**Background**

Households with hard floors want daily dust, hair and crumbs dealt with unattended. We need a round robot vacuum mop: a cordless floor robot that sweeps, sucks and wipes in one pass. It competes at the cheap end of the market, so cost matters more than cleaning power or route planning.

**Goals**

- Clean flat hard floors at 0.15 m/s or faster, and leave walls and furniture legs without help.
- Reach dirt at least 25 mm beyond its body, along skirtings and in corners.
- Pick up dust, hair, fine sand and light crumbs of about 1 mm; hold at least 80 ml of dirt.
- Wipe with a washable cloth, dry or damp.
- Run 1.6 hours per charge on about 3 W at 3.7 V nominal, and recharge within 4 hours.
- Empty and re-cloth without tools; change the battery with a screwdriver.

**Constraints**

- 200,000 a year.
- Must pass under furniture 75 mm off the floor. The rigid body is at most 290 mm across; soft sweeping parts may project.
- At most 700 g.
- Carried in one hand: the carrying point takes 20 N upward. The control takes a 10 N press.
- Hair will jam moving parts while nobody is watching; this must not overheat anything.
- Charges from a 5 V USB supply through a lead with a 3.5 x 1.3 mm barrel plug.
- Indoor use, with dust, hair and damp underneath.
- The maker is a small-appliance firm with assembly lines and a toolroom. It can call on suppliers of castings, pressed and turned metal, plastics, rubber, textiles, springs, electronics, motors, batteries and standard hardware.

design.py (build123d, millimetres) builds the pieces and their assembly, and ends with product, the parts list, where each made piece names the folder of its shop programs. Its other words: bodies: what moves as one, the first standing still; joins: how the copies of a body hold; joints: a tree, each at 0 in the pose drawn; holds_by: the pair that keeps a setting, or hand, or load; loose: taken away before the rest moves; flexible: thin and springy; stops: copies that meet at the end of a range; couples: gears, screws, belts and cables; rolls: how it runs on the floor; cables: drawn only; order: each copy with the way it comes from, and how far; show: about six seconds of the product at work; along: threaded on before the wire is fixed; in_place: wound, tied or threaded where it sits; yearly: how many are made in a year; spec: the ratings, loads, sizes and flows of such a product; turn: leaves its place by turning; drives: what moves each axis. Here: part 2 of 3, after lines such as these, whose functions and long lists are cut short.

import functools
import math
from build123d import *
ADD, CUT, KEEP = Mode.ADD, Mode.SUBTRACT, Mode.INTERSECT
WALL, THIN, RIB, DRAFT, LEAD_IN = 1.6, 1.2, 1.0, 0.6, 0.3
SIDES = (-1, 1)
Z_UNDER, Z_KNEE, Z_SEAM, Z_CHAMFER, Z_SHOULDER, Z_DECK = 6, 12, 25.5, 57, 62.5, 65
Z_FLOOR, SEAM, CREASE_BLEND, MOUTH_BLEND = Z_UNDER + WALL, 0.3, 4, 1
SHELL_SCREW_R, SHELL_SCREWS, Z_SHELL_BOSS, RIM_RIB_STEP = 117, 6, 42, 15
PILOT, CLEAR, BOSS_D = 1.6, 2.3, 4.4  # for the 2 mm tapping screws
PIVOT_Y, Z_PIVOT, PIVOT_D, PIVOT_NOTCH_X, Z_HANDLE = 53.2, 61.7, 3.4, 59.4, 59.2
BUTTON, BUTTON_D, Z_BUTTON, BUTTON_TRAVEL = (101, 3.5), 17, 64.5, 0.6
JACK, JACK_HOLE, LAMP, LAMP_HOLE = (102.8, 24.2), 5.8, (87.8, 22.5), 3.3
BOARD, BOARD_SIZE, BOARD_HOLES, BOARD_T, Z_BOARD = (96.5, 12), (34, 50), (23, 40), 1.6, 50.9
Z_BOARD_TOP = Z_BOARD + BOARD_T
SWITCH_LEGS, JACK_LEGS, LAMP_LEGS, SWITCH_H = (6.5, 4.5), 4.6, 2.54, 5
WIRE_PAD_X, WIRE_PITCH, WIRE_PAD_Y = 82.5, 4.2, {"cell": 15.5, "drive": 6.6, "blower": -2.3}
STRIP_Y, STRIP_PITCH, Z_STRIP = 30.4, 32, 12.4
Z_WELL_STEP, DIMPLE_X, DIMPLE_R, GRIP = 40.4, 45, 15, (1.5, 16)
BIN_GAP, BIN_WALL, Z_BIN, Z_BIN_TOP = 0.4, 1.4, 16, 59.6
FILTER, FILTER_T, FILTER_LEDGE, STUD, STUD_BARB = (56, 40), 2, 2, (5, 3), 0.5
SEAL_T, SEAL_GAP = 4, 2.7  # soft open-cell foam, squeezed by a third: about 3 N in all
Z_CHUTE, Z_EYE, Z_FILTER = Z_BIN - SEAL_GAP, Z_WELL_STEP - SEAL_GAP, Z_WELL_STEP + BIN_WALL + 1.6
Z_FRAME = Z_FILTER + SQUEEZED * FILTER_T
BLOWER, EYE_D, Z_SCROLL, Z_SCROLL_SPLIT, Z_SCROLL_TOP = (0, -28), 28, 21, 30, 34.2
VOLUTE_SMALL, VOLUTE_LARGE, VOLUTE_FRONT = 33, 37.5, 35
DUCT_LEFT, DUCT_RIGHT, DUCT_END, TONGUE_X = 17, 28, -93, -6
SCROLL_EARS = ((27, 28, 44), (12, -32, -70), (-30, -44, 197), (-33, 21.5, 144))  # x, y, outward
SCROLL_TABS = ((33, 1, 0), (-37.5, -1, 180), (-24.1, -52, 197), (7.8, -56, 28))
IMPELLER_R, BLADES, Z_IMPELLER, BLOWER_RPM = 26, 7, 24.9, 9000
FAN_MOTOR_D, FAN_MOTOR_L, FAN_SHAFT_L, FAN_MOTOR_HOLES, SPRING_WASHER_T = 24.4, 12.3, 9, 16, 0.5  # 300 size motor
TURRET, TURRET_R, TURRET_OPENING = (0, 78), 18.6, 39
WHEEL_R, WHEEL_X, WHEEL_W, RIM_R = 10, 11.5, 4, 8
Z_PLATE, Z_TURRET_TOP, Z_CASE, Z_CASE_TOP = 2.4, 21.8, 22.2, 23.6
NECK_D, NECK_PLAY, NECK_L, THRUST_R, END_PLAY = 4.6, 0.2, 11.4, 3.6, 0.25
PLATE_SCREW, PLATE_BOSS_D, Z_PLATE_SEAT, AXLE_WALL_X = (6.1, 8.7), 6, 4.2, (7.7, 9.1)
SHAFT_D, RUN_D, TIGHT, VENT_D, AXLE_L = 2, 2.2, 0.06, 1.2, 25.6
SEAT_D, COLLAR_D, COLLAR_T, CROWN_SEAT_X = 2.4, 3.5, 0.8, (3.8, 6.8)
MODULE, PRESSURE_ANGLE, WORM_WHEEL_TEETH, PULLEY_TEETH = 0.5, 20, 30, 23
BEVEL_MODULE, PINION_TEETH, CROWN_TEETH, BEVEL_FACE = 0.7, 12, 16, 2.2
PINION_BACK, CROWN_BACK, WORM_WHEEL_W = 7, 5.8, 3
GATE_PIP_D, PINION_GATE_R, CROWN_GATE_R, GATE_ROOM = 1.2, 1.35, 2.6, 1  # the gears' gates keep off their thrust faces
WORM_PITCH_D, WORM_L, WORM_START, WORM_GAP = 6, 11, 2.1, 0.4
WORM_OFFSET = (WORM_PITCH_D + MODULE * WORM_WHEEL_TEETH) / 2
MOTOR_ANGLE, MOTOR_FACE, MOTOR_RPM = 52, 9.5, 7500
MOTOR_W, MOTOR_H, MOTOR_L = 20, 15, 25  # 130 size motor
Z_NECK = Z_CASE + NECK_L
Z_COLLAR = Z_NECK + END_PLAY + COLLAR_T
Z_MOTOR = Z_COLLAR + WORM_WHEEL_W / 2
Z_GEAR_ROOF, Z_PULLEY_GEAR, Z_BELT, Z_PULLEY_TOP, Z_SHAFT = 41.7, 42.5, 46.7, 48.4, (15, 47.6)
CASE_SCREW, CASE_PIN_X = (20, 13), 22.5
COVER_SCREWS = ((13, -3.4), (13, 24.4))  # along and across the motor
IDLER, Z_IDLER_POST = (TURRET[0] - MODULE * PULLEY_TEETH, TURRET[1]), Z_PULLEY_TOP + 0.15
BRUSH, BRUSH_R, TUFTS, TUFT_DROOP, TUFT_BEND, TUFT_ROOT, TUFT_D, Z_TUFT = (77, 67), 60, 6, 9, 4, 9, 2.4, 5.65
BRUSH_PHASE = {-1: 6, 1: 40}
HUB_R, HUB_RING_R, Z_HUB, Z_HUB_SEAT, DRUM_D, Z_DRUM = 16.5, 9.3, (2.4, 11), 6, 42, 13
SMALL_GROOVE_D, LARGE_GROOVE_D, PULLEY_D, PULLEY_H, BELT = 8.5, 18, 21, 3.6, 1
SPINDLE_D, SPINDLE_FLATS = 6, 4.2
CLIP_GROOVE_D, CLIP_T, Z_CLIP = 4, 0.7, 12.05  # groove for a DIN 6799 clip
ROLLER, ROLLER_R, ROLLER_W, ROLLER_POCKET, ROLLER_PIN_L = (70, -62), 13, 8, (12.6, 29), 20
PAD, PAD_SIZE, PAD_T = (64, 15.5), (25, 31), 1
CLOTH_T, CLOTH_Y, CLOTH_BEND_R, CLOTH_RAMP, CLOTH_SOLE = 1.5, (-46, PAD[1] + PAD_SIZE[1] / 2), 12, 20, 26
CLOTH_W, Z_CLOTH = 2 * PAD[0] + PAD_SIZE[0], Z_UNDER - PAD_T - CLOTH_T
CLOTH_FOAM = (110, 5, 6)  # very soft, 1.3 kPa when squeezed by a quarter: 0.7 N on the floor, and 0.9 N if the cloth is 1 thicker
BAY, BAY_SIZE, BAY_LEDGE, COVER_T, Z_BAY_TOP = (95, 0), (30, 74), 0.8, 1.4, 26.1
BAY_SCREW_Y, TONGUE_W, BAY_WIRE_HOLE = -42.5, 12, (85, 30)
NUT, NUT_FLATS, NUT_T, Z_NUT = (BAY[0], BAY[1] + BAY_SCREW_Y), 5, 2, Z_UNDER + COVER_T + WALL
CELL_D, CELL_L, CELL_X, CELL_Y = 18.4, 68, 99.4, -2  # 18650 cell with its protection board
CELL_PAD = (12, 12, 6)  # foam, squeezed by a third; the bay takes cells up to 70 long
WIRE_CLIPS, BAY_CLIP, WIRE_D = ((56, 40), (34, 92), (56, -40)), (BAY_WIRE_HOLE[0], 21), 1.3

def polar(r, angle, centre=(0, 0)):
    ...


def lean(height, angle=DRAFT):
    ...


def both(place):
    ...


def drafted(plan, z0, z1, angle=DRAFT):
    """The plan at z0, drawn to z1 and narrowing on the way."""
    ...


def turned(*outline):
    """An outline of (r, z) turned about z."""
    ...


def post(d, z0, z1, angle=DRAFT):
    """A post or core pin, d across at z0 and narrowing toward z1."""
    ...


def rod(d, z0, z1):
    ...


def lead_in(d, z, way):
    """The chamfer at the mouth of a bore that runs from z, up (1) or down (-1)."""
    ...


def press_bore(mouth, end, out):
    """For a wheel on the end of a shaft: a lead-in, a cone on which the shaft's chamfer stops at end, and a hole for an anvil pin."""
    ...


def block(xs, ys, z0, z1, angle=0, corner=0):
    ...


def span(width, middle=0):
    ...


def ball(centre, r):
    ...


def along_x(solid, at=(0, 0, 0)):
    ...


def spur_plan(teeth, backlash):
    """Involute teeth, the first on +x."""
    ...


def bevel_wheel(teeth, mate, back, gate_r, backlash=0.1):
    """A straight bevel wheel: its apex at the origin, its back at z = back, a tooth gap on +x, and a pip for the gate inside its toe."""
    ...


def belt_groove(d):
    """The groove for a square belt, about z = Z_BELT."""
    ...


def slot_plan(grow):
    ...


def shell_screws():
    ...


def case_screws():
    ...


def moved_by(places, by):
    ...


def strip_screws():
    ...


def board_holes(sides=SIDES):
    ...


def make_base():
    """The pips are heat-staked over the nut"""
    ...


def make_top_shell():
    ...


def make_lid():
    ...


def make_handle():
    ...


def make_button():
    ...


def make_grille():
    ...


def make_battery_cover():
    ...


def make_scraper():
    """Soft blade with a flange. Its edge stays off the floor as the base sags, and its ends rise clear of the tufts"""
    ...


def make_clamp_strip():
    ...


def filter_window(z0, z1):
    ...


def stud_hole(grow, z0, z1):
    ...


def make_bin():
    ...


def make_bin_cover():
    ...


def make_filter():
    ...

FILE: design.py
def make_filter_frame():
    """Its split stud passes through the filter and snaps into the bin, up to about 15 N. The bin's cover bears on its grip, and so squeezes the filter's edge."""
    x, catch = STUD[0] / 2, Z_WELL_STEP - Z_FRAME
    with BuildPart() as leg:
        with BuildSketch(Plane.XZ):
            Polygon((x - RIB, 0), (x, 0), (x, catch + 0.1), (x + STUD_BARB, catch + 0.1 - STUD_BARB), (x - 0.3, catch - 2.2), (x - RIB + 0.1, catch - 2.2), align=None)
        extrude(amount=STUD[1], both=True)
        add(block(span(2 * STUD[0]), span(STUD[1]), 0, catch - 3, DRAFT), mode=KEEP)
    with BuildPart() as frame:
        add(block(span(FILTER[0] - 0.5), span(FILTER[1] - 0.5), 0, 2.8, 0, 3.8))
        add(filter_window(0, 2.8), mode=CUT)
        add(block(span(1.8), span(FILTER[1] - 2), 0, 2.8, 1))
        add(block(span(1.6), span(12), 2.8, Z_BIN_TOP - Z_FRAME, DRAFT))
        add(stud_hole(BIN_WALL + 0.1, 0, BIN_WALL))
        with PolarLocations(0, 2):
            add(leg.part)
    return frame.part


def make_inlet_seal():
    """Drawn at its free thickness, as are the eye seal and the filter."""
    with BuildPart() as seal:
        extrude(slot_plan(3.8).moved(Pos(0, -0.6)), amount=SEAL_T)
        extrude(slot_plan(-0.1), amount=SEAL_T, mode=CUT)
    return seal.part


def make_eye_seal():
    with BuildPart() as seal:
        add(rod(EYE_D + 8, 0, SEAL_T))
        add(rod(EYE_D, 0, SEAL_T), mode=CUT)
    return seal.part


# ---------------------------------------------------------------- blower, about the impeller's axis

def volute_plan(inset):
    """Two arcs that widen anticlockwise, and the duct that leaves them aslant."""
    small, large = (0, VOLUTE_FRONT - VOLUTE_SMALL), (0, VOLUTE_FRONT - VOLUTE_LARGE)
    r0, r1, end = VOLUTE_SMALL - inset, VOLUTE_LARGE - inset, DUCT_END - bool(inset)
    tongue = polar(r0, -90 + math.degrees(math.asin((TONGUE_X - 1.9 * inset) / r0)), small)
    left = polar(r1, 180 + DUCT_LEFT, large)
    mouth = lambda p, angle: (p[0] + lean(p[1] - end, angle), end)
    with BuildSketch() as plan:
        with BuildLine():
            ThreePointArc(tongue, polar(r0, 0, small), polar(r0, 90, small))
            ThreePointArc(polar(r1, 90, large), polar(r1, 150, large), left)
            Polyline(left, mouth(left, DUCT_LEFT), mouth(tongue, DUCT_RIGHT), tongue)
        make_face()
        if inset:
            fillet(plan.vertices().sort_by_distance((*tongue, 0))[0], inset)
    return plan.sketch


def scroll_ears(z0, z1):
    with BuildSketch() as plan:
        for x, y, outward in SCROLL_EARS:
            with Locations(Location((x, y), outward)):
                with Locations((-2.5, 0)):
                    SlotCenterToCenter(5, 6.4)
                Circle(CLEAR / 2, mode=CUT)
    with BuildPart() as ears:
        extrude(plan.sketch.moved(Pos(0, 0, z0)), amount=z1 - z0, dir=(0, 0, 1))
    return ears.part


def make_scroll():
    floor = Z_SCROLL + THIN
    with BuildPart() as scroll:
        add(drafted(volute_plan(0), Z_SCROLL_SPLIT, Z_SCROLL, 1))
        add(scroll_ears(Z_SCROLL_SPLIT - 1.4, Z_SCROLL_SPLIT))
        add(drafted(volute_plan(THIN), Z_SCROLL_SPLIT, floor, 1), mode=CUT)
        add(turned((FAN_MOTOR_D / 2 + 0.15, Z_SCROLL), (FAN_MOTOR_D / 2 + 1.35, Z_SCROLL), (FAN_MOTOR_D / 2 + 1.3, Z_SCROLL - 3), (FAN_MOTOR_D / 2 + 0.4, Z_SCROLL - 3)))
        add(rod(6.4, Z_SCROLL, floor), mode=CUT)
        with Locations(both((FAN_MOTOR_HOLES / 2, 0))):
            add(rod(CLEAR, Z_SCROLL, floor), mode=CUT)
    return scroll.part


def make_scroll_cover():
    eye, ceiling = EYE_D / 2, Z_SCROLL_TOP - THIN
    with BuildPart() as cover:
        add(drafted(volute_plan(0), Z_SCROLL_SPLIT, Z_SCROLL_TOP, 1))
        add(scroll_ears(Z_SCROLL_SPLIT, Z_SCROLL_SPLIT + 1.4))
        for x, y, outward in SCROLL_TABS:  # tabs that locate it on the scroll
            with Locations(Location((x, y), outward)):
                add([block((-0.6, 1.5), span(9), Z_SCROLL_SPLIT, Z_SCROLL_SPLIT + 1.4), block((0.3, 1.5), span(9), Z_SCROLL_SPLIT, Z_SCROLL_SPLIT - 3)])
        add(turned((0, Z_SCROLL_TOP), (IMPELLER_R + 1, Z_SCROLL_TOP), (eye + 4.2, Z_EYE), (0, Z_EYE)))
        add(drafted(volute_plan(THIN), Z_SCROLL_SPLIT, ceiling, 1), mode=CUT)
        add(turned((0, ceiling), (IMPELLER_R + 0.7, ceiling), (eye + 3.9, Z_EYE - THIN), (eye, Z_EYE - THIN), (eye, Z_EYE), (0, Z_EYE)), mode=CUT)
    return cover.part


def make_impeller():
    """At 4 g and 9000 rpm it is a fan that needs no guard (IEC 62368-1, class MS1)."""
    deck, rim_top, eye_top = Z_IMPELLER + THIN, Z_SCROLL_TOP - 2, Z_EYE - 2.2
    with BuildSketch() as blade:  # curved backward
        SlotArc(Edge.make_three_point_arc(polar(6, 0), polar(16, -50), polar(IMPELLER_R - 0.9, -78)), RIB + 0.35)
    with BuildPart() as impeller:
        with PolarLocations(0, BLADES):
            add(drafted(blade.sketch, deck, Z_EYE, 1))
        add(turned((0, deck), (IMPELLER_R, deck), (IMPELLER_R, rim_top), (EYE_D / 2 + 3.6, eye_top), (EYE_D / 2, eye_top), (4, deck + 4), (0, deck + 4)), mode=KEEP)
        add([rod(2 * IMPELLER_R, Z_IMPELLER, deck), post(5.2, deck, deck + 5, 2)])
        add(press_bore(Z_IMPELLER, Z_SCROLL + FAN_SHAFT_L, deck + 5), mode=CUT)
    return impeller.part


# ---------------------------------------------------------------- gearbox and turret, about the swivel

def on_motor(solid):
    """From the motor's frame (x along it, y across) into the gearbox's."""
    return solid.moved(Rot(0, 0, MOTOR_ANGLE))


def cover_screws():
    return [polar(math.hypot(u, v), MOTOR_ANGLE + math.degrees(math.atan2(v, u))) for u, v in COVER_SCREWS]


def gear_room(grow, z0, z1):
    with BuildSketch() as plan:
        with Locations((0.5, 3)):
            RectangleRounded(20 + 2 * grow, 25 + 2 * grow, 3 + grow)
    return on_motor(drafted(plan.sketch, z0, z1, 1))


def motor_room(grow, z0, z1):
    return on_motor(block(span(MOTOR_L + 0.4 + 2 * grow, MOTOR_FACE + MOTOR_L / 2), span(MOTOR_W + 0.4 + 2 * grow, WORM_OFFSET), z0, z1, 1, 0.4 + grow))


def motor_bearing(d, u0, u1):
    return on_motor(along_x(rod(d, u0, u1), (0, WORM_OFFSET, Z_MOTOR)))


def motor_ways(z0, z1):
    """Seats for the motor's two bosses, and a window for its terminals."""
    rear = MOTOR_FACE + MOTOR_L
    return [motor_bearing(6.15, MOTOR_FACE - 3, MOTOR_FACE + 1), motor_bearing(10.2, rear - 1, rear + 3), on_motor(block((rear - 1, rear + 3), span(16, WORM_OFFSET), z0, z1))]


def make_gear_case():
    deck, bell = Z_CASE_TOP, TURRET_OPENING / 2
    with BuildSketch() as plate:
        Circle(bell + 1.5)
        RectangleRounded(2 * CASE_SCREW[0] + 6.6, 2 * CASE_SCREW[1] + 6.6, 3.3)
        with Locations(Rot(0, 0, MOTOR_ANGLE) * Pos(MOTOR_FACE + MOTOR_L / 2, WORM_OFFSET)):
            RectangleRounded(MOTOR_L + 3.4, MOTOR_W + 3.4, 1.6)
        with Locations(cover_screws()):
            Circle(3.4)
    with BuildPart() as case:
        extrude(plate.sketch.moved(Pos(0, 0, Z_CASE)), amount=deck - Z_CASE)
        add(post(2 * bell + 2.7, Z_CASE, Z_FLOOR))
        with Locations(both((CASE_PIN_X - 0.6, 0))):  # legs with locating pins
            add(block(span(3.8), span(2.6), Z_CASE, Z_FLOOR, DRAFT, 0.8))
        with Locations(both((CASE_PIN_X, 0))):
            add(rod(2, Z_UNDER + 0.2, Z_FLOOR))
        add(post(2 * bell, Z_FLOOR, Z_CASE), mode=CUT)
        add([gear_room(THIN + 0.15, deck, Z_MOTOR), motor_room(THIN + 0.15, deck, Z_MOTOR)])
        with Locations(cover_screws()):
            add(post(BOSS_D + 0.3, deck, Z_MOTOR))
        (u, v0), (_, v1) = COVER_SCREWS
        add(on_motor(block(span(3.2, u), (v0, v1), deck, Z_MOTOR, 0.5)))
        add(gear_room(0, Z_MOTOR, deck) - motor_room(THIN + 0.15, deck, Z_MOTOR), mode=CUT)
        add([motor_room(0, Z_MOTOR, deck), *motor_ways(Z_MOTOR - 1.5, Z_MOTOR)], mode=CUT)
        for along in span(MOTOR_L / 2, MOTOR_FACE + MOTOR_L / 2):  # ribs under the motor
            add(on_motor(block(span(RIB + 0.1, along), span(MOTOR_W + 1.5, WORM_OFFSET), deck, Z_MOTOR - MOTOR_H / 2, DRAFT)))
        add(post(NECK_D + 3, deck, Z_NECK))  # the swivel's bearing
        add([post(NECK_D + NECK_PLAY, Z_CASE, Z_NECK, 0.5), lead_in(NECK_D + NECK_PLAY, Z_CASE, 1)], mode=CUT)
        with Locations(cover_screws()):
            add([post(PILOT, Z_MOTOR, Z_MOTOR - 7.5, 0.5), post(2.6, Z_CASE, Z_MOTOR - 7.5 - THIN)], mode=CUT)
        with Locations(case_screws()):
            add(rod(CLEAR, Z_CASE, deck), mode=CUT)
    return case.part


def make_gear_cover():
    ceiling, motor_top = Z_GEAR_ROOF - THIN, Z_MOTOR + MOTOR_H / 2
    idler = (IDLER[0] - TURRET[0], 0)
    with BuildPart() as cover:
        add([gear_room(THIN, Z_MOTOR, Z_GEAR_ROOF), motor_room(THIN, Z_MOTOR, motor_top + THIN)])
        with Locations(cover_screws()):
            add(rod(6.6, Z_MOTOR, Z_MOTOR + 1.4))
        add(gear_room(0, Z_MOTOR, ceiling) - motor_room(THIN, ceiling, Z_MOTOR), mode=CUT)
        add([motor_room(0, Z_MOTOR, motor_top), *motor_ways(Z_MOTOR, Z_MOTOR + 1.5)], mode=CUT)
        with Locations((0, 0), idler):
            add(rod(6.4, Z_GEAR_ROOF, Z_PULLEY_GEAR - END_PLAY))
        with Locations(idler):
            add(post(4.05, Z_GEAR_ROOF, Z_IDLER_POST, 0.5))
            add(post(PILOT, Z_IDLER_POST, Z_GEAR_ROOF - 0.2, 0.5), mode=CUT)
        add([rod(RUN_D, ceiling, Z_PULLEY_GEAR), lead_in(RUN_D, ceiling, 1)], mode=CUT)
        with Locations(cover_screws()):
            add(rod(CLEAR, Z_MOTOR, Z_MOTOR + 1.4), mode=CUT)
    return cover.part


def plate_screws():
    return [PLATE_SCREW, (-PLATE_SCREW[0], -PLATE_SCREW[1])]


def make_turret():
    """Its long neck and small thrust ring run in grease. It cocks by 1 degree at most, and its skirt then stays 0.5 clear of the base."""
    rim, ceiling = Z_PLATE + THIN, Z_TURRET_TOP - 1.3
    with BuildPart() as turret:
        add(post(2 * TURRET_R, rim, Z_TURRET_TOP))
        add(turned((THRUST_R - 0.6, Z_TURRET_TOP), (THRUST_R + 0.6, Z_TURRET_TOP), (THRUST_R + 0.4, Z_CASE), (THRUST_R - 0.4, Z_CASE)))  # thrust ring
        add(post(NECK_D, Z_TURRET_TOP, Z_NECK - 0.2, 0.5))
        chamfer(turret.edges().group_by(Axis.Z)[-1], LEAD_IN)
        add(post(2 * (TURRET_R - THIN), rim, ceiling), mode=CUT)
        for s in SIDES:  # axle bearings
            add(block([s * x for x in AXLE_WALL_X], span(10), ceiling, WHEEL_R - 3, 0.5))
        add([along_x(rod(RUN_D, -12, 12), (0, 0, WHEEL_R)), block(span(24), span(RUN_D + 0.06), WHEEL_R - 3, WHEEL_R, 0.57)], mode=CUT)
        with Locations(plate_screws()):
            add(post(BOSS_D + 0.2, ceiling, Z_PLATE_SEAT + THIN))
            add([post(PILOT, Z_PLATE_SEAT + THIN, Z_PLATE_SEAT + THIN + 6), post(2.3, Z_TURRET_TOP, Z_PLATE_SEAT + THIN + 6)], mode=CUT)
        add([rod(RUN_D, ceiling, Z_NECK), lead_in(RUN_D, Z_NECK - 0.2, -1)], mode=CUT)
    return turret.part


def make_turret_plate():
    top = Z_PLATE + THIN
    with BuildPart() as plate:
        add(rod(2 * TURRET_R, Z_PLATE, top))
        fillet(plate.edges().group_by(Axis.Z)[0], 0.6)
        add(turned((TURRET_R - THIN - 1.15, top), (TURRET_R - THIN - 0.15, top), (TURRET_R - THIN - 0.25, top + 1), (TURRET_R - THIN - 1.15, top + 1)))
        with Locations(plate_screws()):
            add(rod(PLATE_BOSS_D, top, Z_PLATE_SEAT + THIN))
            add([rod(4.2, Z_PLATE, Z_PLATE_SEAT), rod(CLEAR, Z_PLATE, WHEEL_R)], mode=CUT)
        for s in SIDES:
            add(block([s * x for x in AXLE_WALL_X], span(RUN_D - 0.15), top, WHEEL_R - RUN_D / 2, 0.5))  # holds the axle up in its slot
            add(block(span(WHEEL_W + 0.9, s * (WHEEL_X + 0.1)), span(17.6), Z_PLATE, WHEEL_R, 0, 0.5), mode=CUT)
            add(block(span(6), span(2.6, s * 8.7), Z_PLATE, top), mode=CUT)
    return plate.part


def bead_keys(width, r):
    """Two gaps in the rim's bead, which lugs of the tyre fill."""
    return block(span(width), span(2 * WHEEL_R - 1), -1, 1) - rod(2 * r, -1, 1)


def make_drive_wheel():
    half, hub = WHEEL_W / 2, AXLE_WALL_X[1] + END_PLAY - WHEEL_X
    with BuildPart() as wheel:
        add(turned((0, hub), (2.4, hub), (2.4, -0.6), (RIM_R - THIN, -0.6), (RIM_R - THIN, -half), (RIM_R, -half), (RIM_R, -0.6), (RIM_R + 0.5, -0.4),
                   (RIM_R + 0.5, 0.4), (RIM_R, 0.6), (RIM_R, half), (RIM_R - THIN, half), (RIM_R - THIN, 0.6), (2.4, 0.6), (2.4, half), (0, half)))
        add([bead_keys(3, RIM_R), press_bore(hub, AXLE_L / 2 - WHEEL_X, half)], mode=CUT)
    return wheel.part


def make_tyre():
    with BuildPart() as tyre:
        half, bore = WHEEL_W / 2, RIM_R - 0.045
        add(turned((bore, -half), (WHEEL_R, -half), (WHEEL_R, half), (bore, half), (bore, 0.65), (RIM_R + 0.5, 0.45), (RIM_R + 0.5, -0.45), (bore, -0.65)))
        fillet(tyre.edges().filter_by(GeomType.CIRCLE).group_by(SortBy.RADIUS)[-1], 0.6)
        add(bead_keys(2.95, bore))
    return tyre.part


def make_pinion():
    hub_end = Z_TURRET_TOP - 1.3 - END_PLAY - WHEEL_R
    with BuildPart() as pinion:
        add([bevel_wheel(PINION_TEETH, CROWN_TEETH, PINION_BACK, PINION_GATE_R), post(5.4, PINION_BACK, hub_end, 1)])
        add(press_bore(hub_end, Z_SHAFT[0] - WHEEL_R, 0), mode=CUT)
    return pinion.part


def collar_bore(face, end):
    """For a wheel in the middle of a shaft: a recess whose floor at face stops on the collar, a lead-in and the bore."""
    r, recess = (SEAT_D - TIGHT) / 2, COLLAR_D / 2 + 0.15
    return turned((0, face - 1), (recess, face - 1), (recess, face), (r + LEAD_IN, face), (r, face + LEAD_IN), (r, end), (0, end))


def make_crown_wheel():
    hub_end = AXLE_WALL_X[0] - 0.15
    with BuildPart() as crown:
        add([bevel_wheel(CROWN_TEETH, PINION_TEETH, CROWN_BACK, CROWN_GATE_R), post(5.2, CROWN_BACK, hub_end, 1)])
        add(collar_bore(CROWN_SEAT_X[0], hub_end), mode=CUT)
    return crown.part


def make_worm_wheel():
    """Its upper hub, which bears the gate, stands clear of the cover: the pinion's hub stops the shaft from rising."""
    half = WORM_WHEEL_W / 2
    with BuildPart() as wheel:
        extrude(spur_plan(WORM_WHEEL_TEETH, 0.1).moved(Pos(0, 0, Z_MOTOR)), amount=half, both=True)
        add([post(6.2, Z_COLLAR, Z_NECK + END_PLAY, 1), post(5.4, Z_MOTOR + half, Z_GEAR_ROOF - THIN - GATE_ROOM, 1)])
        for s in SIDES:  # thinned to a web
            add(turned((3.3, Z_MOTOR + s * half), (5.4, Z_MOTOR + s * half), (5.3, Z_MOTOR + s * 0.8), (3.4, Z_MOTOR + s * 0.8)), mode=CUT)
        add(collar_bore(Z_COLLAR, Z_GEAR_ROOF), mode=CUT)
    return wheel.part


WORM_LEAD, WORM_TIP_R, WORM_ROOT_R = math.pi * MODULE, WORM_PITCH_D / 2 + MODULE, WORM_PITCH_D / 2 - 1.25 * MODULE


def make_worm():
    """One right-hand start. Its origin is on the motor's face, and a gap lies at -x where it meets the wheel."""
    first = MOTOR_FACE - 6.5 * WORM_LEAD
    half = lambda r: WORM_GAP / 2 + lean(r - WORM_ROOT_R, PRESSURE_ANGLE)
    with BuildPart() as turn:
        with BuildSketch(Plane.XZ):
            Polygon(*[(r, first + s * half(r)) for r, s in ((WORM_ROOT_R, -1), (WORM_TIP_R + 0.2, -1), (WORM_TIP_R + 0.2, 1), (WORM_ROOT_R, 1))], align=None)
        sweep(path=Edge.make_helix(WORM_LEAD, WORM_LEAD, WORM_PITCH_D / 2, center=(0, 0, first)), is_frenet=True)
    with BuildPart() as worm:
        add(rod(2 * WORM_TIP_R, WORM_START, WORM_START + WORM_L))
        add(press_bore(WORM_START, MOTOR_FACE, WORM_START + WORM_L), mode=CUT)
        for k in range(1, 10):
            add(turn.part.moved(Pos(0, 0, k * WORM_LEAD)), mode=CUT)
    return worm.part


def pulley_gear(*bore):
    teeth_top = Z_BELT - PULLEY_H / 2 + 0.2
    with BuildPart() as gear:
        extrude(spur_plan(PULLEY_TEETH, 0.08).moved(Pos(0, 0, Z_PULLEY_GEAR)), amount=teeth_top - Z_PULLEY_GEAR)
        add(rod(SMALL_GROOVE_D + 1.8, teeth_top, Z_PULLEY_TOP))
        add([belt_groove(SMALL_GROOVE_D), *bore], mode=CUT)
    return gear.part


def make_drive_pulley():
    with BuildPart() as gear:
        add(pulley_gear(press_bore(Z_PULLEY_GEAR, Z_SHAFT[1], Z_PULLEY_TOP)))
        add(turned((2.1, Z_PULLEY_GEAR), (3.6, Z_PULLEY_GEAR), (3.45, Z_BELT - 0.4), (2.25, Z_BELT - 0.4)), mode=CUT)  # cored from below
    return gear.part


def make_idler_pulley():
    with BuildPart() as gear:
        add(pulley_gear(rod(4.3, Z_PULLEY_GEAR, Z_PULLEY_TOP), lead_in(4.3, Z_PULLEY_GEAR, 1)))
    return gear.part


def shaft_outline(length, collar, seat):
    """(r, z) of a headed shaft. Over its collar lies a thicker seat, so that the middle wheel passes the end's knurl freely.
    Where wheels are pressed on it is knurled, but drawn plain"""
    r, under = SHAFT_D / 2, collar - COLLAR_T
    return [(0, 0), (r - LEAD_IN, 0), (r, LEAD_IN), (r, under), (COLLAR_D / 2, under), (COLLAR_D / 2, collar), (SEAT_D / 2, collar), (SEAT_D / 2, collar + seat),
            (r, collar + seat + 0.5), (r, length - LEAD_IN), (r - LEAD_IN, length), (0, length)]


MAIN_SHAFT = (Z_SHAFT[1] - Z_SHAFT[0], Z_COLLAR - Z_SHAFT[0], WORM_WHEEL_W + 2)
AXLE = (AXLE_L, AXLE_L / 2 + CROWN_SEAT_X[0], CROWN_SEAT_X[1] - CROWN_SEAT_X[0])


def make_main_shaft():
    return turned(*shaft_outline(*MAIN_SHAFT))


def make_axle():
    return turned(*shaft_outline(*AXLE))


def plain_shaft(z0, z1, end=LEAD_IN):
    with BuildPart() as pin:
        add(rod(SHAFT_D, z0, z1))
        chamfer(pin.edges().filter_by(GeomType.CIRCLE), end)
    return pin.part


def make_wheel_pin():
    """A plain ISO 2338 pin."""
    return plain_shaft(0, ROLLER_PIN_L, 0.2)


def make_rear_wheel():
    half = ROLLER_W / 2
    with BuildPart() as roller:
        with BuildSketch(Plane.XZ):
            with BuildLine():
                ThreePointArc((ROLLER_R - 0.7, -half), (ROLLER_R, 0), (ROLLER_R - 0.7, half))
                side = [(ROLLER_R - 0.7, half), (ROLLER_R - 2, half), (ROLLER_R - 2.1, 0.8), (2.7, 0.8), (2.6, half + 1.8), (RUN_D / 2, half + 1.8)]
                Polyline(*side, *[(r, -z) for r, z in side[::-1]])
            make_face()
        revolve(axis=Axis.Z)
    return roller.part


# ---------------------------------------------------------------- brushes

def spindle_flats(grow, z0, z1):
    with BuildSketch() as plan:
        Circle(SPINDLE_D / 2 - 0.35 + grow)
        Rectangle(SPINDLE_D, SPINDLE_FLATS + 2 * grow, mode=KEEP)
    return drafted(plan.sketch, z0, z1, 0.5)


def make_brush_pulley():
    low, high = span(PULLEY_H, Z_BELT)
    with BuildSketch() as pockets:  # between four spokes
        Circle(LARGE_GROOVE_D / 2 - 1.1)
        Circle(SPINDLE_D / 2 + 0.2, mode=CUT)
        with PolarLocations(0, 2, angular_range=180):
            Rectangle(PULLEY_D, THIN, mode=CUT)
    with BuildPart() as pulley:
        add([rod(PULLEY_D, low, high), post(SPINDLE_D, low, Z_HUB[1] + 0.15, 0.5), spindle_flats(0, Z_HUB[1] + 0.15, Z_HUB_SEAT)])
        add(rod(SPINDLE_D, Z_CLIP, Z_CLIP + CLIP_T + 0.05) - rod(CLIP_GROOVE_D, Z_CLIP, Z_DRUM), mode=CUT)
        add(belt_groove(LARGE_GROOVE_D), mode=CUT)
        extrude(pockets.sketch.moved(Pos(0, 0, high)), amount=THIN - PULLEY_H, dir=(0, 0, 1), mode=CUT)
        add([post(3.5, high, Z_DRUM + 1), post(PILOT, Z_HUB_SEAT, Z_DRUM + 1)], mode=CUT)
    return pulley.part


def tuft_places():
    """Each tuft's root in its hub; x runs outward and down along the tuft."""
    return [Rot(0, 0, 360 * k / TUFTS) * Pos(TUFT_ROOT, 0, Z_TUFT) * Rot(0, TUFT_DROOP, 0) for k in range(TUFTS)]


def hub_bowl(inset):
    bottom, knee = Z_HUB[0] + inset, Z_HUB[0] + 6.2
    with BuildPart() as bowl:
        with BuildSketch(Plane.XZ):
            with BuildLine():
                RadiusArc((HUB_R - 6.4, bottom), (HUB_R - 0.1 - inset, knee), -(6.4 - inset))
                Polyline((HUB_R - 0.1 - inset, knee), (HUB_R - inset, Z_HUB[1]), (0, Z_HUB[1]), (0, bottom), (HUB_R - 6.4, bottom))
            make_face()
        revolve(axis=Axis.Z)
    return bowl.part


def hub_blank():
    """The hub as moulded, before the tuft holes are drilled."""
    with BuildPart() as lugs:
        with PolarLocations(0, TUFTS):
            add(block((TUFT_ROOT - 1.6, HUB_R + 1), span(TUFT_D + 2), Z_HUB[0], Z_TUFT + 2.3, DRAFT))
        add(hub_bowl(0.7), mode=KEEP)
    with BuildPart() as hub:
        add(hub_bowl(0))
        add(hub_bowl(1.4), mode=CUT)
        add([lugs.part, post(SPINDLE_D + 2.4, Z_HUB[0] + 1, Z_HUB[1])])
        add([spindle_flats(0.1, Z_HUB[1], Z_HUB_SEAT), rod(CLEAR, 0, Z_HUB_SEAT), rod(4.4, 0, Z_HUB_SEAT - 1.4)], mode=CUT)
        add(turned((HUB_RING_R - 0.5, Z_HUB[0]), (HUB_RING_R + 0.5, Z_HUB[0]), (HUB_RING_R, Z_HUB[0] + 0.3)), mode=CUT)  # the ring round its flat face
    return hub.part


def make_brush_hub():
    with BuildPart() as hub:
        add(hub_blank())
        with Locations(tuft_places()):
            add(along_x(turned((0, -0.72), (TUFT_D / 2, 0), (TUFT_D / 2, 12), (0, 12))), mode=CUT)
    return hub.part

def make_tuft():
    neck, strands, spread = 9, 7, 1.9
    length = BRUSH_R - TUFT_ROOT - neck
    outline = [(-2, -1)]
    for k in range(strands):
        y, reach = (k - (strands - 1) / 2) * spread, length - (0, 1.2)[k % 2]
        outline += [(reach, y - 0.6), (reach, y + 0.6)] + [(0.45 * length, 0.5 * (y + spread / 2))] * (k < strands - 1)
    with BuildPart() as fan:
        with BuildSketch():
            Polygon(*outline, (-2, 1), align=None)
        extrude(amount=0.5, both=True)
        add(along_x(turned((0, -0.5), (TUFT_D / 2 - 0.05, -0.5), (0.45, neck), (0, neck))))
    with BuildPart() as tuft:
        add(along_x(rod(TUFT_D + 0.09, 0, neck)))
        with Locations(Location((neck, 0, 0), (0, -TUFT_BEND, 0))):
            add(fan.part)
    return tuft.part


def belt(reach):
    """As stretched round the small pulley at the origin and the large one on +x."""
    with BuildPart() as loop:
        for grow, mode in ((BELT, ADD), (0, CUT)):
            small, large = SMALL_GROOVE_D / 2 + grow, LARGE_GROOVE_D / 2 + grow
            angle = math.degrees(math.acos((small - large) / reach))
            with BuildSketch():
                with BuildLine():
                    ThreePointArc(polar(small, angle), (-small, 0), polar(small, -angle))
                    ThreePointArc(polar(large, angle, (reach, 0)), (reach + large, 0), polar(large, -angle, (reach, 0)))
                    for s in SIDES:
                        Line(polar(small, s * angle), polar(large, s * angle, (reach, 0)))
                make_face()
            extrude(amount=BELT / 2, both=True, mode=mode)
    return loop.part


BRUSH_LEFT, BRUSH_RIGHT = both(BRUSH)


def make_left_belt():
    return belt(math.dist(IDLER, BRUSH_LEFT))


def make_right_belt():
    return belt(math.dist(TURRET, BRUSH_RIGHT))


def make_hook_pad():
    with BuildPart() as pad:
        add(block(span(PAD_SIZE[0]), span(PAD_SIZE[1]), 0, PAD_T, 0, 0.8))
    return pad.part


def cloth_line(margin=10):
    """(y, z) of the corners of the cloth's middle layer before it is trimmed, from the front: band, ramp, sole and tail."""
    high, low = Z_CLOTH + CLOTH_T / 2, CLOTH_T / 2
    knee = PAD[1] - PAD_SIZE[1] / 2 - lean(CLOTH_BEND_R + CLOTH_T / 2, CLOTH_RAMP / 2)
    toe = knee - lean(high - low, 90 - CLOTH_RAMP)
    heel = (toe - CLOTH_SOLE, low)
    return [(CLOTH_Y[1] + margin, high), (knee, high), (toe, low), heel, polar(heel[0] - CLOTH_Y[0] + margin, 180 - CLOTH_RAMP, heel)]


def make_cloth():
    """Stiff, heat-set nonwoven. Its band covers both hook pads and lies over the tufts; its sole wipes behind them.
    Both edges stand off the floor, so that it slides either way"""
    with BuildPart() as cloth:
        with BuildSketch(Plane.YZ):
            with BuildLine():
                FilletPolyline(*cloth_line(), radius=CLOTH_BEND_R + CLOTH_T / 2)
            trace(line_width=CLOTH_T)
        extrude(amount=CLOTH_W, both=True)
        add(block(span(CLOTH_W), CLOTH_Y, -1, Z_UNDER, 0, 0.8), mode=KEEP)
    return cloth.part


def foam_pad(length, width, thickness):
    """Drawn at its free thickness."""
    with BuildPart() as pad:
        add(block(span(length), span(width), 0, thickness, 0, 0.8))
    return pad.part


def make_cloth_foam():
    """Stuck on the cloth's sole, which it presses on the floor"""
    return foam_pad(*CLOTH_FOAM)


def make_cell_pad():
    return foam_pad(*CELL_PAD)


# ---------------------------------------------------------------- board and bought parts

def from_board(place):
    return place[0] - BOARD[0], place[1] - BOARD[1]


def switch_legs():
    return [(sx * SWITCH_LEGS[0] / 2, sy * SWITCH_LEGS[1] / 2) for sx in SIDES for sy in SIDES]


def wire_pads(name):
    """Plus, then minus."""
    return [(WIRE_PAD_X, WIRE_PAD_Y[name] - s * WIRE_PITCH / 2) for s in SIDES]


def make_board():
    holes = [(board_holes(), 2.2), (moved_by(switch_legs(), from_board(BUTTON)), 1.1), (moved_by(both((JACK_LEGS / 2, 0)), from_board(JACK)), 1.3),
             (moved_by(both((LAMP_LEGS / 2, 0)), from_board(LAMP)), 0.9), ([from_board(p) for name in WIRE_PAD_Y for p in wire_pads(name)], 0.85)]
    with BuildPart() as board:
        with BuildSketch():
            RectangleRounded(*BOARD_SIZE, 1)
            for places, d in holes:
                with Locations(places):
                    Circle(d / 2, mode=CUT)
        extrude(amount=BOARD_T)
    return board.part


def make_switch():
    with BuildPart() as switch:
        add(block(span(6), span(6), 0, 3.5))
        add(rod(3.6, 2.3 - BUTTON_TRAVEL, 3.5), mode=CUT)
        with Locations(switch_legs()):
            add(block(span(0.6), span(0.7), -3, 1.5))
    return switch.part


def make_plunger():
    with BuildPart() as plunger:
        add(rod(3.5, 2.5, SWITCH_H))
    return plunger.part


def make_jack():
    """Upright socket for a 3.5 x 1.3 barrel plug."""
    top = 8
    with BuildPart() as jack:
        add([block(span(7), span(7), 0, top), rod(5.2, top, top + 1)])
        add(rod(3.8, 1, top + 1), mode=CUT)
        add(rod(1.3, 1, top - 0.5))
        with Locations(both((JACK_LEGS / 2, 0))):
            add(block(span(0.4), span(1), -3, 0))
    return jack.part


def make_lamp():
    with BuildPart() as lamp:
        add([rod(3.8, 2, 3), rod(3, 3, 5.7), ball((0, 0, 5.7), 1.5)])
        with Locations(both((LAMP_LEGS / 2, 0))):
            add(block(span(0.5), span(0.5), -3, 2))
    return lamp.part


def make_cell():
    with BuildPart() as cell:
        add(rod(CELL_D, -CELL_L / 2, CELL_L / 2))
        fillet(cell.edges().filter_by(GeomType.CIRCLE), 0.8)
    return cell.part


def make_plug():
    """A mated pair of keyed two-pin housings."""
    with BuildPart() as plug:
        add([block(span(6.8), (-11, 3), 0, 4.2, 0, 0.4), block(span(5.4), (3, 11), 0.7, 3.5, 0, 0.4)])
    return plug.part


def make_drive_motor():
    with BuildPart() as motor:
        add(rod(MOTOR_W, -MOTOR_L, 0))
        add(block(span(MOTOR_W + 1), span(MOTOR_H), -MOTOR_L, 0), mode=KEEP)
        add([rod(6, 0, 1.6), rod(10, -MOTOR_L - 2, -MOTOR_L)])
        with Locations(both((6.6, 0))):
            add(block(span(1.6), span(0.4), -MOTOR_L - 3, -MOTOR_L))
        add(rod(SHAFT_D + 0.06, -MOTOR_L, 1.6), mode=CUT)
    return motor.part


def make_drive_rotor():
    return plain_shaft(0.1 - MOTOR_L, MOTOR_FACE)


def make_fan_motor():
    with BuildPart() as motor:
        add([rod(FAN_MOTOR_D, -FAN_MOTOR_L, 0), rod(6.2, 0, 1.6), block((FAN_MOTOR_D / 2 - 1, FAN_MOTOR_D / 2 + 1.5), span(5), -FAN_MOTOR_L + 0.5, -FAN_MOTOR_L + 3)])
        add(rod(SHAFT_D + 0.06, 1 - FAN_MOTOR_L, 1.6), mode=CUT)
        with Locations(both((FAN_MOTOR_HOLES / 2, 0))):
            add(rod(2, -3, 0), mode=CUT)
    return motor.part


def make_fan_rotor():
    return plain_shaft(1.1 - FAN_MOTOR_L, FAN_SHAFT_L)


def screw(d, length, head_d, head_h, point):
    """A pan head screw with a cross recess."""
    with BuildPart() as body:
        add(turned((0, -length), (d * (0.1 if point else 0.38), -length), (d / 2, d * (0.8 if point else 0.12) - length), (d / 2, 0), (head_d / 2, 0), (head_d / 2, 0.55 * head_h), (0.33 * head_d, head_h), (0, head_h)))
        with PolarLocations(0, 2, angular_range=180):
            add(block(span(0.55 * head_d), span(0.22 * d), 0.45 * head_h, head_h), mode=CUT)
    return body.part


def make_shell_screw():
    return screw(2.2, 9.5, 4.2, 1.83, True)


def make_short_screw():
    return screw(2, 6, 3.8, 1.66, True)


def make_long_screw():
    return screw(2, 8, 3.8, 1.66, True)


def make_motor_screw():
    return screw(2, 4, 4, 1.6, False)


def make_cover_screw():
    return screw(2.5, 6, 5, 2.1, False)


def make_cover_nut():
    with BuildPart() as nut:
        with BuildSketch():
            RegularPolygon(NUT_FLATS / 2, 6, major_radius=False)
            Circle(1.25, mode=CUT)
        extrude(amount=NUT_T)
    return nut.part


def washer(thickness):
    with BuildPart() as ring:
        add(rod(5, 0, thickness))
        add(rod(2.2, 0, thickness), mode=CUT)
    return ring.part


def make_idler_washer():
    return washer(0.3)


def make_spring_washer():
    return washer(SPRING_WASHER_T)


def make_spindle_clip():
    with BuildPart() as clip:
        add(rod(9, 0, CLIP_T))
        add([rod(CLIP_GROOVE_D, 0, CLIP_T), block((0, 5), span(3.4), 0, CLIP_T)], mode=CUT)
    return clip.part


# ---------------------------------------------------------------- assembly

def at(place, z=0, turn=0):
    return Location((place[0], place[1], z), (0, 0, turn))


def from_below(place, z):
    return Location((place[0], place[1], z), (180, 0, 0))


def across(place, z, side=1):
    """A piece's z along +x or -x."""
    return Location((place[0], place[1], z), (0, 90 * side, 0))


def heading(a, b):
    return math.degrees(math.atan2(b[1] - a[1], b[0] - a[0]))


MOTOR_WAY = (*polar(1, MOTOR_ANGLE), 0)
WORM_CENTRE = polar(WORM_OFFSET, MOTOR_ANGLE + 90, TURRET)
MOTOR_PLACE = Plane((*polar(MOTOR_FACE, MOTOR_ANGLE, WORM_CENTRE), Z_MOTOR), x_dir=(*polar(1, MOTOR_ANGLE + 90), 0), z_dir=-Vector(MOTOR_WAY)).location
HUB_PLACES = [at(place, 0, BRUSH_PHASE[s]) for s, place in zip(SIDES, both(BRUSH))]
Z_CELL, PLUG = Z_UNDER + COVER_T + CELL_D / 2, (BAY_WIRE_HOLE[0], 0)
CELL_PAD_PLACE = Location((CELL_X, BAY[1] + BAY_SIZE[1] / 2 - BAY_LEDGE - lean(Z_CELL + 1 - Z_UNDER - COVER_T), Z_CELL + 1), (90 + DRAFT, 0, 0))
MOTOR_SCREWS = moved_by(both((FAN_MOTOR_HOLES / 2, 0)), BLOWER)

if __name__ == "__main__":
    wheel, tyre, roller, roller_pin, pulley, hub, tuft, pad = (make() for make in (make_drive_wheel, make_tyre, make_rear_wheel, make_wheel_pin, make_brush_pulley, make_brush_hub, make_tuft, make_hook_pad))
    shell_screw, short_screw, long_screw, motor_screw = make_shell_screw(), make_short_screw(), make_long_screw(), make_motor_screw()
    spring_washer, clip = make_spring_washer(), make_spindle_clip()
    assembly = Compound(children=[
        Location() * make_base(),  # Base-1
        Location() * make_top_shell(),  # Top shell-1
        Location() * make_lid(),  # Lid-1
        Location() * make_handle(),  # Handle-1
        Location() * make_grille(),  # Grille-1
        at(BUTTON) * make_button(),  # Button-1
        *[from_below(p, Z_SHELL_BOSS - 2) * shell_screw for p in shell_screws()],  # Shell screw
        Location() * make_bin(),  # Bin-1
        Location() * make_bin_cover(),  # Bin cover-1
        at(BLOWER, Z_FILTER) * make_filter(),  # Filter-1
        at(BLOWER, Z_FRAME) * make_filter_frame(),  # Filter frame-1
        at((0, 0), Z_BIN - SEAL_T) * make_inlet_seal(),  # Inlet seal-1
        at(BLOWER, Z_EYE) * make_eye_seal(),  # Eye seal-1
        Location() * make_scraper(),  # Scraper-1
        Location() * make_clamp_strip(),  # Clamp strip-1
        *[at(p, Z_STRIP + THIN) * short_screw for p in strip_screws()],  # Strip screw
        at(BLOWER) * make_scroll(),  # Scroll-1
        at(BLOWER) * make_scroll_cover(),  # Scroll cover-1
        at(BLOWER) * make_impeller(),  # Impeller-1
        at(BLOWER, Z_SCROLL) * make_fan_motor(),  # Blower motor-1
        at(BLOWER, Z_SCROLL) * make_fan_rotor(),  # Blower rotor-1
        *[at(p, Z_SCROLL + THIN) * spring_washer for p in MOTOR_SCREWS],  # Spring washer
        *[at(p, Z_SCROLL + THIN + SPRING_WASHER_T) * motor_screw for p in MOTOR_SCREWS],  # Motor screw
        *[at(p, Z_SCROLL_SPLIT + 1.4) * long_screw for p in moved_by(SCROLL_EARS, BLOWER)],  # Scroll screw
        at(TURRET) * make_gear_case(),  # Gear case-1
        at(TURRET) * make_gear_cover(),  # Gear cover-1
        *[at(p, Z_CASE_TOP) * short_screw for p in moved_by(case_screws(), TURRET)],  # Case screw
        *[at(p, Z_MOTOR + 1.4) * short_screw for p in moved_by(cover_screws(), TURRET)],  # Gear cover screw
        MOTOR_PLACE * make_drive_motor(),  # Drive motor-1
        MOTOR_PLACE * make_drive_rotor(),  # Drive rotor-1
        MOTOR_PLACE * make_worm(),  # Worm-1
        at(TURRET, 0, MOTOR_ANGLE + 90) * make_worm_wheel(),  # Worm wheel-1
        at(TURRET, Z_SHAFT[0]) * make_main_shaft(),  # Main shaft-1
        at(TURRET, WHEEL_R) * make_pinion(),  # Pinion-1
        at(TURRET, 0, 180) * make_drive_pulley(),  # Drive pulley-1
        at(IDLER, 0, 180) * make_idler_pulley(),  # Idler pulley-1
        at(IDLER, Z_IDLER_POST) * make_idler_washer(),  # Idler washer-1
        at(IDLER, Z_IDLER_POST + 0.3) * short_screw,  # Idler screw-1
        at(TURRET) * make_turret(),  # Turret-1
        at(TURRET) * make_turret_plate(),  # Turret plate-1
        *[from_below(p, Z_PLATE_SEAT) * short_screw for p in moved_by(plate_screws(), TURRET)],  # Turret screw
        across((TURRET[0] - AXLE_L / 2, TURRET[1]), WHEEL_R) * make_axle(),  # Axle-1
        across(TURRET, WHEEL_R) * Rot(0, 0, 180 / CROWN_TEETH) * make_crown_wheel(),  # Crown wheel-1
        *[across((TURRET[0] + s * WHEEL_X, TURRET[1]), WHEEL_R, s) * wheel for s in SIDES],  # Drive wheel
        *[across((TURRET[0] + s * WHEEL_X, TURRET[1]), WHEEL_R, s) * tyre for s in SIDES],  # Tyre
        at(IDLER, Z_BELT, heading(IDLER, BRUSH_LEFT)) * make_left_belt(),  # Left belt-1
        at(TURRET, Z_BELT, heading(TURRET, BRUSH_RIGHT)) * make_right_belt(),  # Right belt-1
        *[place * pulley for place in HUB_PLACES],  # Brush pulley
        *[at(p, Z_CLIP) * clip for p in both(BRUSH)],  # Spindle clip
        *[place * hub for place in HUB_PLACES],  # Brush hub
        *[place * root * tuft for place in HUB_PLACES for root in tuft_places()],  # Tuft
        *[from_below(p, Z_HUB_SEAT - 1.4) * short_screw for p in both(BRUSH)],  # Brush screw
        *[across(p, ROLLER_R) * roller for p in both(ROLLER)],  # Rear wheel
        *[across((x - ROLLER_PIN_L / 2, y), ROLLER_R) * roller_pin for x, y in both(ROLLER)],  # Wheel pin
        *[at(p, Z_UNDER - PAD_T) * pad for p in both(PAD)],  # Hook pad
        Location() * make_cloth(),  # Cloth-1
        at((0, cloth_line()[2][0] - CLOTH_SOLE / 2), CLOTH_T) * make_cloth_foam(),  # Cloth foam-1
        at(BOARD, Z_BOARD) * make_board(),  # Board-1
        at(BUTTON, Z_BOARD_TOP) * make_switch(),  # Switch-1
        at(BUTTON, Z_BOARD_TOP) * make_plunger(),  # Switch plunger-1
        at(JACK, Z_BOARD_TOP) * make_jack(),  # Charging socket-1
        at(LAMP, Z_BOARD_TOP) * make_lamp(),  # Lamp-1
        *[from_below(p, Z_BOARD) * short_screw for p in moved_by(board_holes([1]), BOARD)],  # Board screw
        Location((CELL_X, CELL_Y, Z_CELL), (90, 0, 0)) * make_cell(),  # Cell-1
        CELL_PAD_PLACE * make_cell_pad(),  # Cell pad-1
        at(PLUG, Z_UNDER + COVER_T) * make_plug(),  # Cell plug-1
        at(BAY) * make_battery_cover(),  # Battery cover-1
        at(NUT, Z_NUT) * make_cover_nut(),  # Cover nut-1
        from_below(NUT, Z_UNDER) * make_cover_screw(),  # Cover screw-1
    ])


# ---------------------------------------------------------------- product

def copies(name, count, first=1):
    return [f"{name}-{k}" for k in range(first, first + count)]


def made(name, material, finish, **more):
    return {name: {"folder": name.lower().replace(" ", "_"), "material": material, "finish": finish, **more}}


def hinge(name, on, place, z, axis, **more):
    return {"name": name, "type": "hinge", "on": on, "moves": name, "at": [place[0], place[1], z], "axis": list(axis), **more}


def put(what, way=None, travel=30):
    return {"put": [what] if isinstance(what, str) else what, **({"from": list(way), "travel": travel} if way else {})}


def wire(colour, *points):
    return {"d": WIRE_D, "finish": f"{colour} plastic", "through": [["frame", list(p)] for p in points]}


def service_loop(name, k):
    """From a pad of the board to the rear: with this slack the top shell can lie beside the base."""
    x, y = wire_pads(name)[k]
    z = Z_BAY_TOP + 7 + 2.1 * (2 * list(WIRE_PAD_Y).index(name) + k)
    return [(x, y, Z_BOARD), (x, y, z + 4.5), (x, y - 5, z), (x, y - 15, z), (x, -60, z), (x, -70, z), (x - 7, -77, z)], z


def cell_wire(k):
    """From the board through a clip and the bay's roof to the plug."""
    way, high = service_loop("cell", k)
    x, (u, v), y = PLUG[0] + 1.1 * SIDES[k], BAY_CLIP, BAY_WIRE_HOLE[1]
    roof, low = Z_BAY_TOP + 2.6 + 1.5 * k, Z_UNDER + COVER_T + 2.1
    return wire(("red", "black")[k], *way, (68, -70, high), (68, -35, high), (73, -8, roof), (76, 4, roof), (u - 2, v - 9.5, roof), (u, v - 5.5, roof), (u, v - 2, roof), (u, v + 3, roof),
                (x, y, roof - 2), (x, y + 1.5, Z_BAY_TOP - 5), (x, y - 2, low + 5), (x, 19, low + 0.5), (x, 11, low))


def cell_lead(k):
    """From the cell's protection board to the plug."""
    x, z, end = PLUG[0] + 1.1 * SIDES[k], Z_UNDER + COVER_T + 2.1, 2.2 * SIDES[k]
    return wire(("red", "black")[k], (CELL_X - CELL_D / 2 + 0.4, CELL_Y - CELL_L / 2 + 2.5, Z_CELL + end), (x + 2, CELL_Y - 30, Z_CELL + end - 1), (x, -24, z + 3 + end / 2), (x, -17, z + 0.3), (x, -11, z))


def drive_wire(k):
    way, high = service_loop("drive", k)
    z, (a, b, _) = Z_FLOOR + 1.2 + 1.6 * k, WIRE_CLIPS
    tab = polar(6.6 * SIDES[k], MOTOR_ANGLE + 90, polar(MOTOR_FACE + MOTOR_L + 3, MOTOR_ANGLE, WORM_CENTRE))
    out = polar(3.5, MOTOR_ANGLE - 50, tab)
    through = lambda clip: [(clip[0], clip[1] + step, z) for step in (-8, -3, 3, 8)]
    return wire(("white", "black")[k], *way, (68, -70, high), (66, -35, high), (60, -5, high - 10), (a[0] + 1, a[1] - 20, z + 2), *through(a), (44, 62, z), (b[0] + 1, b[1] - 17, z), *through(b),
                (30, 109, z + 11 + 3 * k), *([(22, 116, Z_MOTOR - 4)] * k), (*out, Z_MOTOR - 1), (*tab, Z_MOTOR))


def blower_wire(k):
    way, high = service_loop("blower", k)
    z, (x, y) = Z_FLOOR + 1.2 + 1.6 * k, WIRE_CLIPS[2]
    tab = (BLOWER[0] + FAN_MOTOR_D / 2 + 1.5, BLOWER[1] + 1.3 * SIDES[k], Z_SCROLL - FAN_MOTOR_L + 1.8)
    return wire(("red", "white")[k], *way, (62, -77, high - 3), (55, -72, high - 14), (55, -62, z + 8), *[(x, y + step, z) for step in (-9, -3, 3, 6)], (48, tab[1], z + 0.5), (tab[0] + 8, *tab[1:]), tab)


X, Y, UP, DOWN, LEFT = (1, 0, 0), (0, 1, 0), (0, 0, 1), (0, 0, -1), (-1, 0, 0)
WHITE, DARK, BLACK, NATURAL, POM = "#f1f1f1 plastic", "#4d4d4d plastic", "black plastic", "#f4f2ea plastic", "acetal (POM)"
DRIVE_MOTOR, BLOWER_MOTOR = "DC motor 130 size 3.7 V 1.3 W 7500 rpm with knurled shaft and capacitor", "DC motor 300 size 3.7 V 1.4 W 9000 rpm with knurled shaft and capacitor"
SWITCH = "tactile switch 6 x 6 x 5 with silicone plunger, trips at 0.3 mm, solid at 0.8 mm, 12 V 50 mA"

product = {
    "name": "Round sweeping, sucking and wiping robot",
    "yearly": 200000,
    "pieces": {
        **made("Base", "ABS", WHITE, set=True), **made("Top shell", "ABS", WHITE), **made("Lid", "ABS", WHITE),
        **made("Handle", "ABS", DARK), **made("Button", "ABS", DARK), **made("Grille", "ABS", DARK), **made("Battery cover", "ABS", BLACK),
        **made("Bin", "ABS", BLACK), **made("Bin cover", "PP", BLACK), **made("Filter frame", "PP", BLACK), **made("Filter", "felt", "white felt"),
        **made("Inlet seal", "foam", "black foam"), **made("Eye seal", "foam", "black foam"),
        **made("Scraper", "TPE", "black rubber"), **made("Clamp strip", "ABS", BLACK),
        **made("Scroll", "ABS", BLACK), **made("Scroll cover", "ABS", BLACK), **made("Impeller", "PP", BLACK),
        **made("Gear case", "ABS", BLACK), **made("Gear cover", POM, BLACK), **made("Turret", POM, BLACK), **made("Turret plate", "ABS", BLACK),
        **made("Worm", "PA6", NATURAL), **made("Worm wheel", POM, NATURAL), **made("Pinion", "PA6", NATURAL), **made("Crown wheel", POM, NATURAL),
        **made("Drive pulley", POM, NATURAL), **made("Idler pulley", "PA6", NATURAL), **made("Brush pulley", POM, NATURAL),
        **made("Main shaft", "stainless steel 304", "stainless steel"), **made("Axle", "stainless steel 304", "stainless steel"),
        **made("Drive wheel", POM, BLACK), **made("Tyre", "rubber NR", "black rubber"), **made("Rear wheel", POM, BLACK), **made("Brush hub", "PP", BLACK),
        # The hook pads are adhesive nylon hook tape, the cloth is needled microfibre, the filter polyester nonwoven
        **made("Hook pad", "fabric", "white fabric"), **made("Cloth", "felt", "#dfe6ee felt"), **made("Board", "FR4", "green"),
        **made("Cloth foam", "foam", "white foam"), **made("Cell pad", "foam", "black foam"),
        "Tuft": {"bought": "nylon bristle bundle 0.2 x 51, folded on a steel anchor", "material": "PA6", "finish": BLACK, "grams": 0.2, "flexible": True},
        # Each belt is stretched by 9%, and slips at about 7 mN m on its brush.
        "Left belt": {"bought": "square rubber belt 1 x 1 x 160", "material": "rubber NBR", "finish": "black rubber", "grams": 0.2},
        "Right belt": {"bought": "square rubber belt 1 x 1 x 180", "material": "rubber NBR", "finish": "black rubber", "grams": 0.25},
        "Drive motor": {"bought": DRIVE_MOTOR, "finish": "zinc steel", "grams": 16.4},
        "Drive rotor": {"bought": DRIVE_MOTOR, "finish": "steel", "grams": 0.8},
        "Blower motor": {"bought": BLOWER_MOTOR, "finish": "zinc steel", "grams": 21.5,
                         "threads": [{"male": False, "d": 2, "pitch": 0.4, "from": [x, y, 0], "to": [x, y, -3]} for x, y in both((FAN_MOTOR_HOLES / 2, 0))]},
        "Blower rotor": {"bought": BLOWER_MOTOR, "finish": "steel", "grams": 0.5},
        "Cell": {"bought": "lithium-ion cell 18650 3.7 V 1500 mAh with protection board and thermistor", "finish": "blue plastic", "grams": 42},
        "Cell plug": {"bought": "JST RCY plug and socket, 2 pins, 3 A", "material": "PA6", "finish": "red plastic", "grams": 0.8},
        "Switch": {"bought": SWITCH, "finish": BLACK, "grams": 0.2},
        "Switch plunger": {"bought": SWITCH, "finish": BLACK, "grams": 0.05},
        "Charging socket": {"bought": "upright DC socket 3.5 x 1.3, 5 V 1 A", "finish": BLACK, "grams": 0.8},
        "Lamp": {"bought": "LED 3 mm red 2 V 5 mA", "finish": "#5a1010 plastic", "grams": 0.1},
        "Wheel pin": {"bought": "ISO2338 2x20"},
        "Shell screw": {"bought": "TAPPING 2.2x9.5"},
        "Scroll screw": {"bought": "TAPPING 2x8"},
        **{f"{name} screw": {"bought": "TAPPING 2x6"} for name in ("Strip", "Case", "Gear cover", "Idler", "Turret", "Brush", "Board")},
        "Motor screw": {"bought": "ISO7045 M2x4"},
        "Spring washer": {"bought": "DIN137 M2"},
        "Spindle clip": {"bought": "DIN6799 4"},
        "Cover screw": {"bought": "ISO7045 M2.5x6"},
        "Cover nut": {"bought": "ISO4032 M2.5"},
        "Idler washer": {"bought": "ISO7089 M2"},
    },
    "bodies": {
        "frame": ["Base-1"],
        "turret": ["Turret-1", "Turret plate-1", *copies("Turret screw", 2)],
        "drive axle": ["Axle-1", "Crown wheel-1", *copies("Drive wheel", 2), *copies("Tyre", 2)],
        "main shaft": ["Main shaft-1", "Worm wheel-1", "Pinion-1", "Drive pulley-1"],
        "worm": ["Drive rotor-1", "Worm-1"],
        "idler": ["Idler pulley-1"],
        "left brush": ["Brush pulley-1", "Spindle clip-1", "Brush hub-1", "Brush screw-1", *copies("Tuft", TUFTS)],
        "right brush": ["Brush pulley-2", "Spindle clip-2", "Brush hub-2", "Brush screw-2", *copies("Tuft", TUFTS, TUFTS + 1)],
        "left wheel": ["Rear wheel-1"],
        "right wheel": ["Rear wheel-2"],
        "impeller": ["Impeller-1", "Blower rotor-1"],
        "handle": ["Handle-1"],
        "button": ["Button-1", "Switch plunger-1"],
        "cloth": ["Cloth-1", "Cloth foam-1"],
    },
    "joins": [
        *[["Main shaft-1", gear, "press"] for gear in ("Worm wheel-1", "Pinion-1", "Drive pulley-1")],
        *[["Axle-1", wheel, "press"] for wheel in ("Crown wheel-1", *copies("Drive wheel", 2))],
        *[[f"Tyre-{k}", f"Drive wheel-{k}", "press"] for k in (1, 2)],
        ["Worm-1", "Drive rotor-1", "press"], ["Impeller-1", "Blower rotor-1", "press"], ["Button-1", "Switch plunger-1", "rests"],
        *[[name, f"Brush hub-{1 + k // TUFTS}", "press"] for k, name in enumerate(copies("Tuft", 2 * TUFTS))],  # each tuft's anchor bites into the wall of its hole
        *[[f"Spindle clip-{k}", f"Brush pulley-{k}", "snap"] for k in (1, 2)],
        *[[pin, "Base-1", "snap"] for pin in copies("Wheel pin", 2)],
        ["Lid-1", "Top shell-1", "snap"], ["Cover nut-1", "Base-1", "stake"],
        ["Bin cover-1", "Bin-1", "snap"], ["Filter frame-1", "Bin-1", "snap"],
        ["Inlet seal-1", "Bin-1", "glue"], ["Eye seal-1", "Scroll cover-1", "glue"], ["Cloth foam-1", "Cloth-1", "glue"], ["Cell pad-1", "Base-1", "glue"],
        *[[pad, "Base-1", "glue"] for pad in copies("Hook pad", 2)],
        ["Handle-1", "Top shell-1", "snap"],
        *[[part, "Board-1", "solder"] for part in ("Switch-1", "Charging socket-1", "Lamp-1")],
    ],
    "joints": [
        hinge("turret", "frame", TURRET, Z_CASE, UP),
        hinge("drive axle", "turret", TURRET, WHEEL_R, LEFT),
        hinge("main shaft", "frame", TURRET, Z_MOTOR, UP),
        hinge("worm", "frame", WORM_CENTRE, Z_MOTOR, MOTOR_WAY),
        hinge("idler", "frame", IDLER, Z_BELT, UP),
        hinge("left brush", "frame", BRUSH_LEFT, Z_DRUM, UP),
        hinge("right brush", "frame", BRUSH_RIGHT, Z_DRUM, UP),
        *[hinge(f"{side} wheel", "frame", place, ROLLER_R, LEFT) for side, place in zip(("left", "right"), both(ROLLER))],
        hinge("impeller", "frame", BLOWER, Z_IMPELLER, UP),
        hinge("handle", "frame", (0, PIVOT_Y), Z_PIVOT, X, range=[0, 90], holds_by=["Handle-1", "Top shell-1"]),
        {"name": "button", "type": "slide", "on": "frame", "moves": "button", "at": [*BUTTON, Z_SHOULDER], "axis": list(DOWN), "range": [0, BUTTON_TRAVEL], "holds_by": ["Switch-1", "Switch plunger-1"]},
        {"name": "cloth", "type": "slide", "on": "frame", "moves": "cloth", "at": [0, PAD[1], Z_UNDER - PAD_T], "axis": list(DOWN), "range": [0, 10], "loose": True},  # it clings to the hook pads and is peeled off
    ],
    "stops": [
        {"joint": "handle", "at": 0, "between": ["Handle-1", "Top shell-1"]}, {"joint": "handle", "at": 90, "between": ["Handle-1", "Top shell-1"]},
        {"joint": "button", "at": BUTTON_TRAVEL, "between": ["Button-1", "Board-1"]},
    ],
    "couples": [
        {"follows": "main shaft", "drive": "worm", "ratio": 1 / WORM_WHEEL_TEETH, "between": ["Worm wheel-1", "Worm-1"]},
        {"follows": "drive axle", "drive": "main shaft", "ratio": PINION_TEETH / CROWN_TEETH, "between": ["Crown wheel-1", "Pinion-1"]},
        {"follows": "idler", "drive": "main shaft", "ratio": -1, "between": ["Idler pulley-1", "Drive pulley-1"]},
        {"follows": "left brush", "drive": "idler", "between": ["Brush pulley-1", "Idler pulley-1"], "belt": "Left belt-1"},
        {"follows": "right brush", "drive": "main shaft", "between": ["Brush pulley-2", "Drive pulley-1"], "belt": "Right belt-1"},
    ],
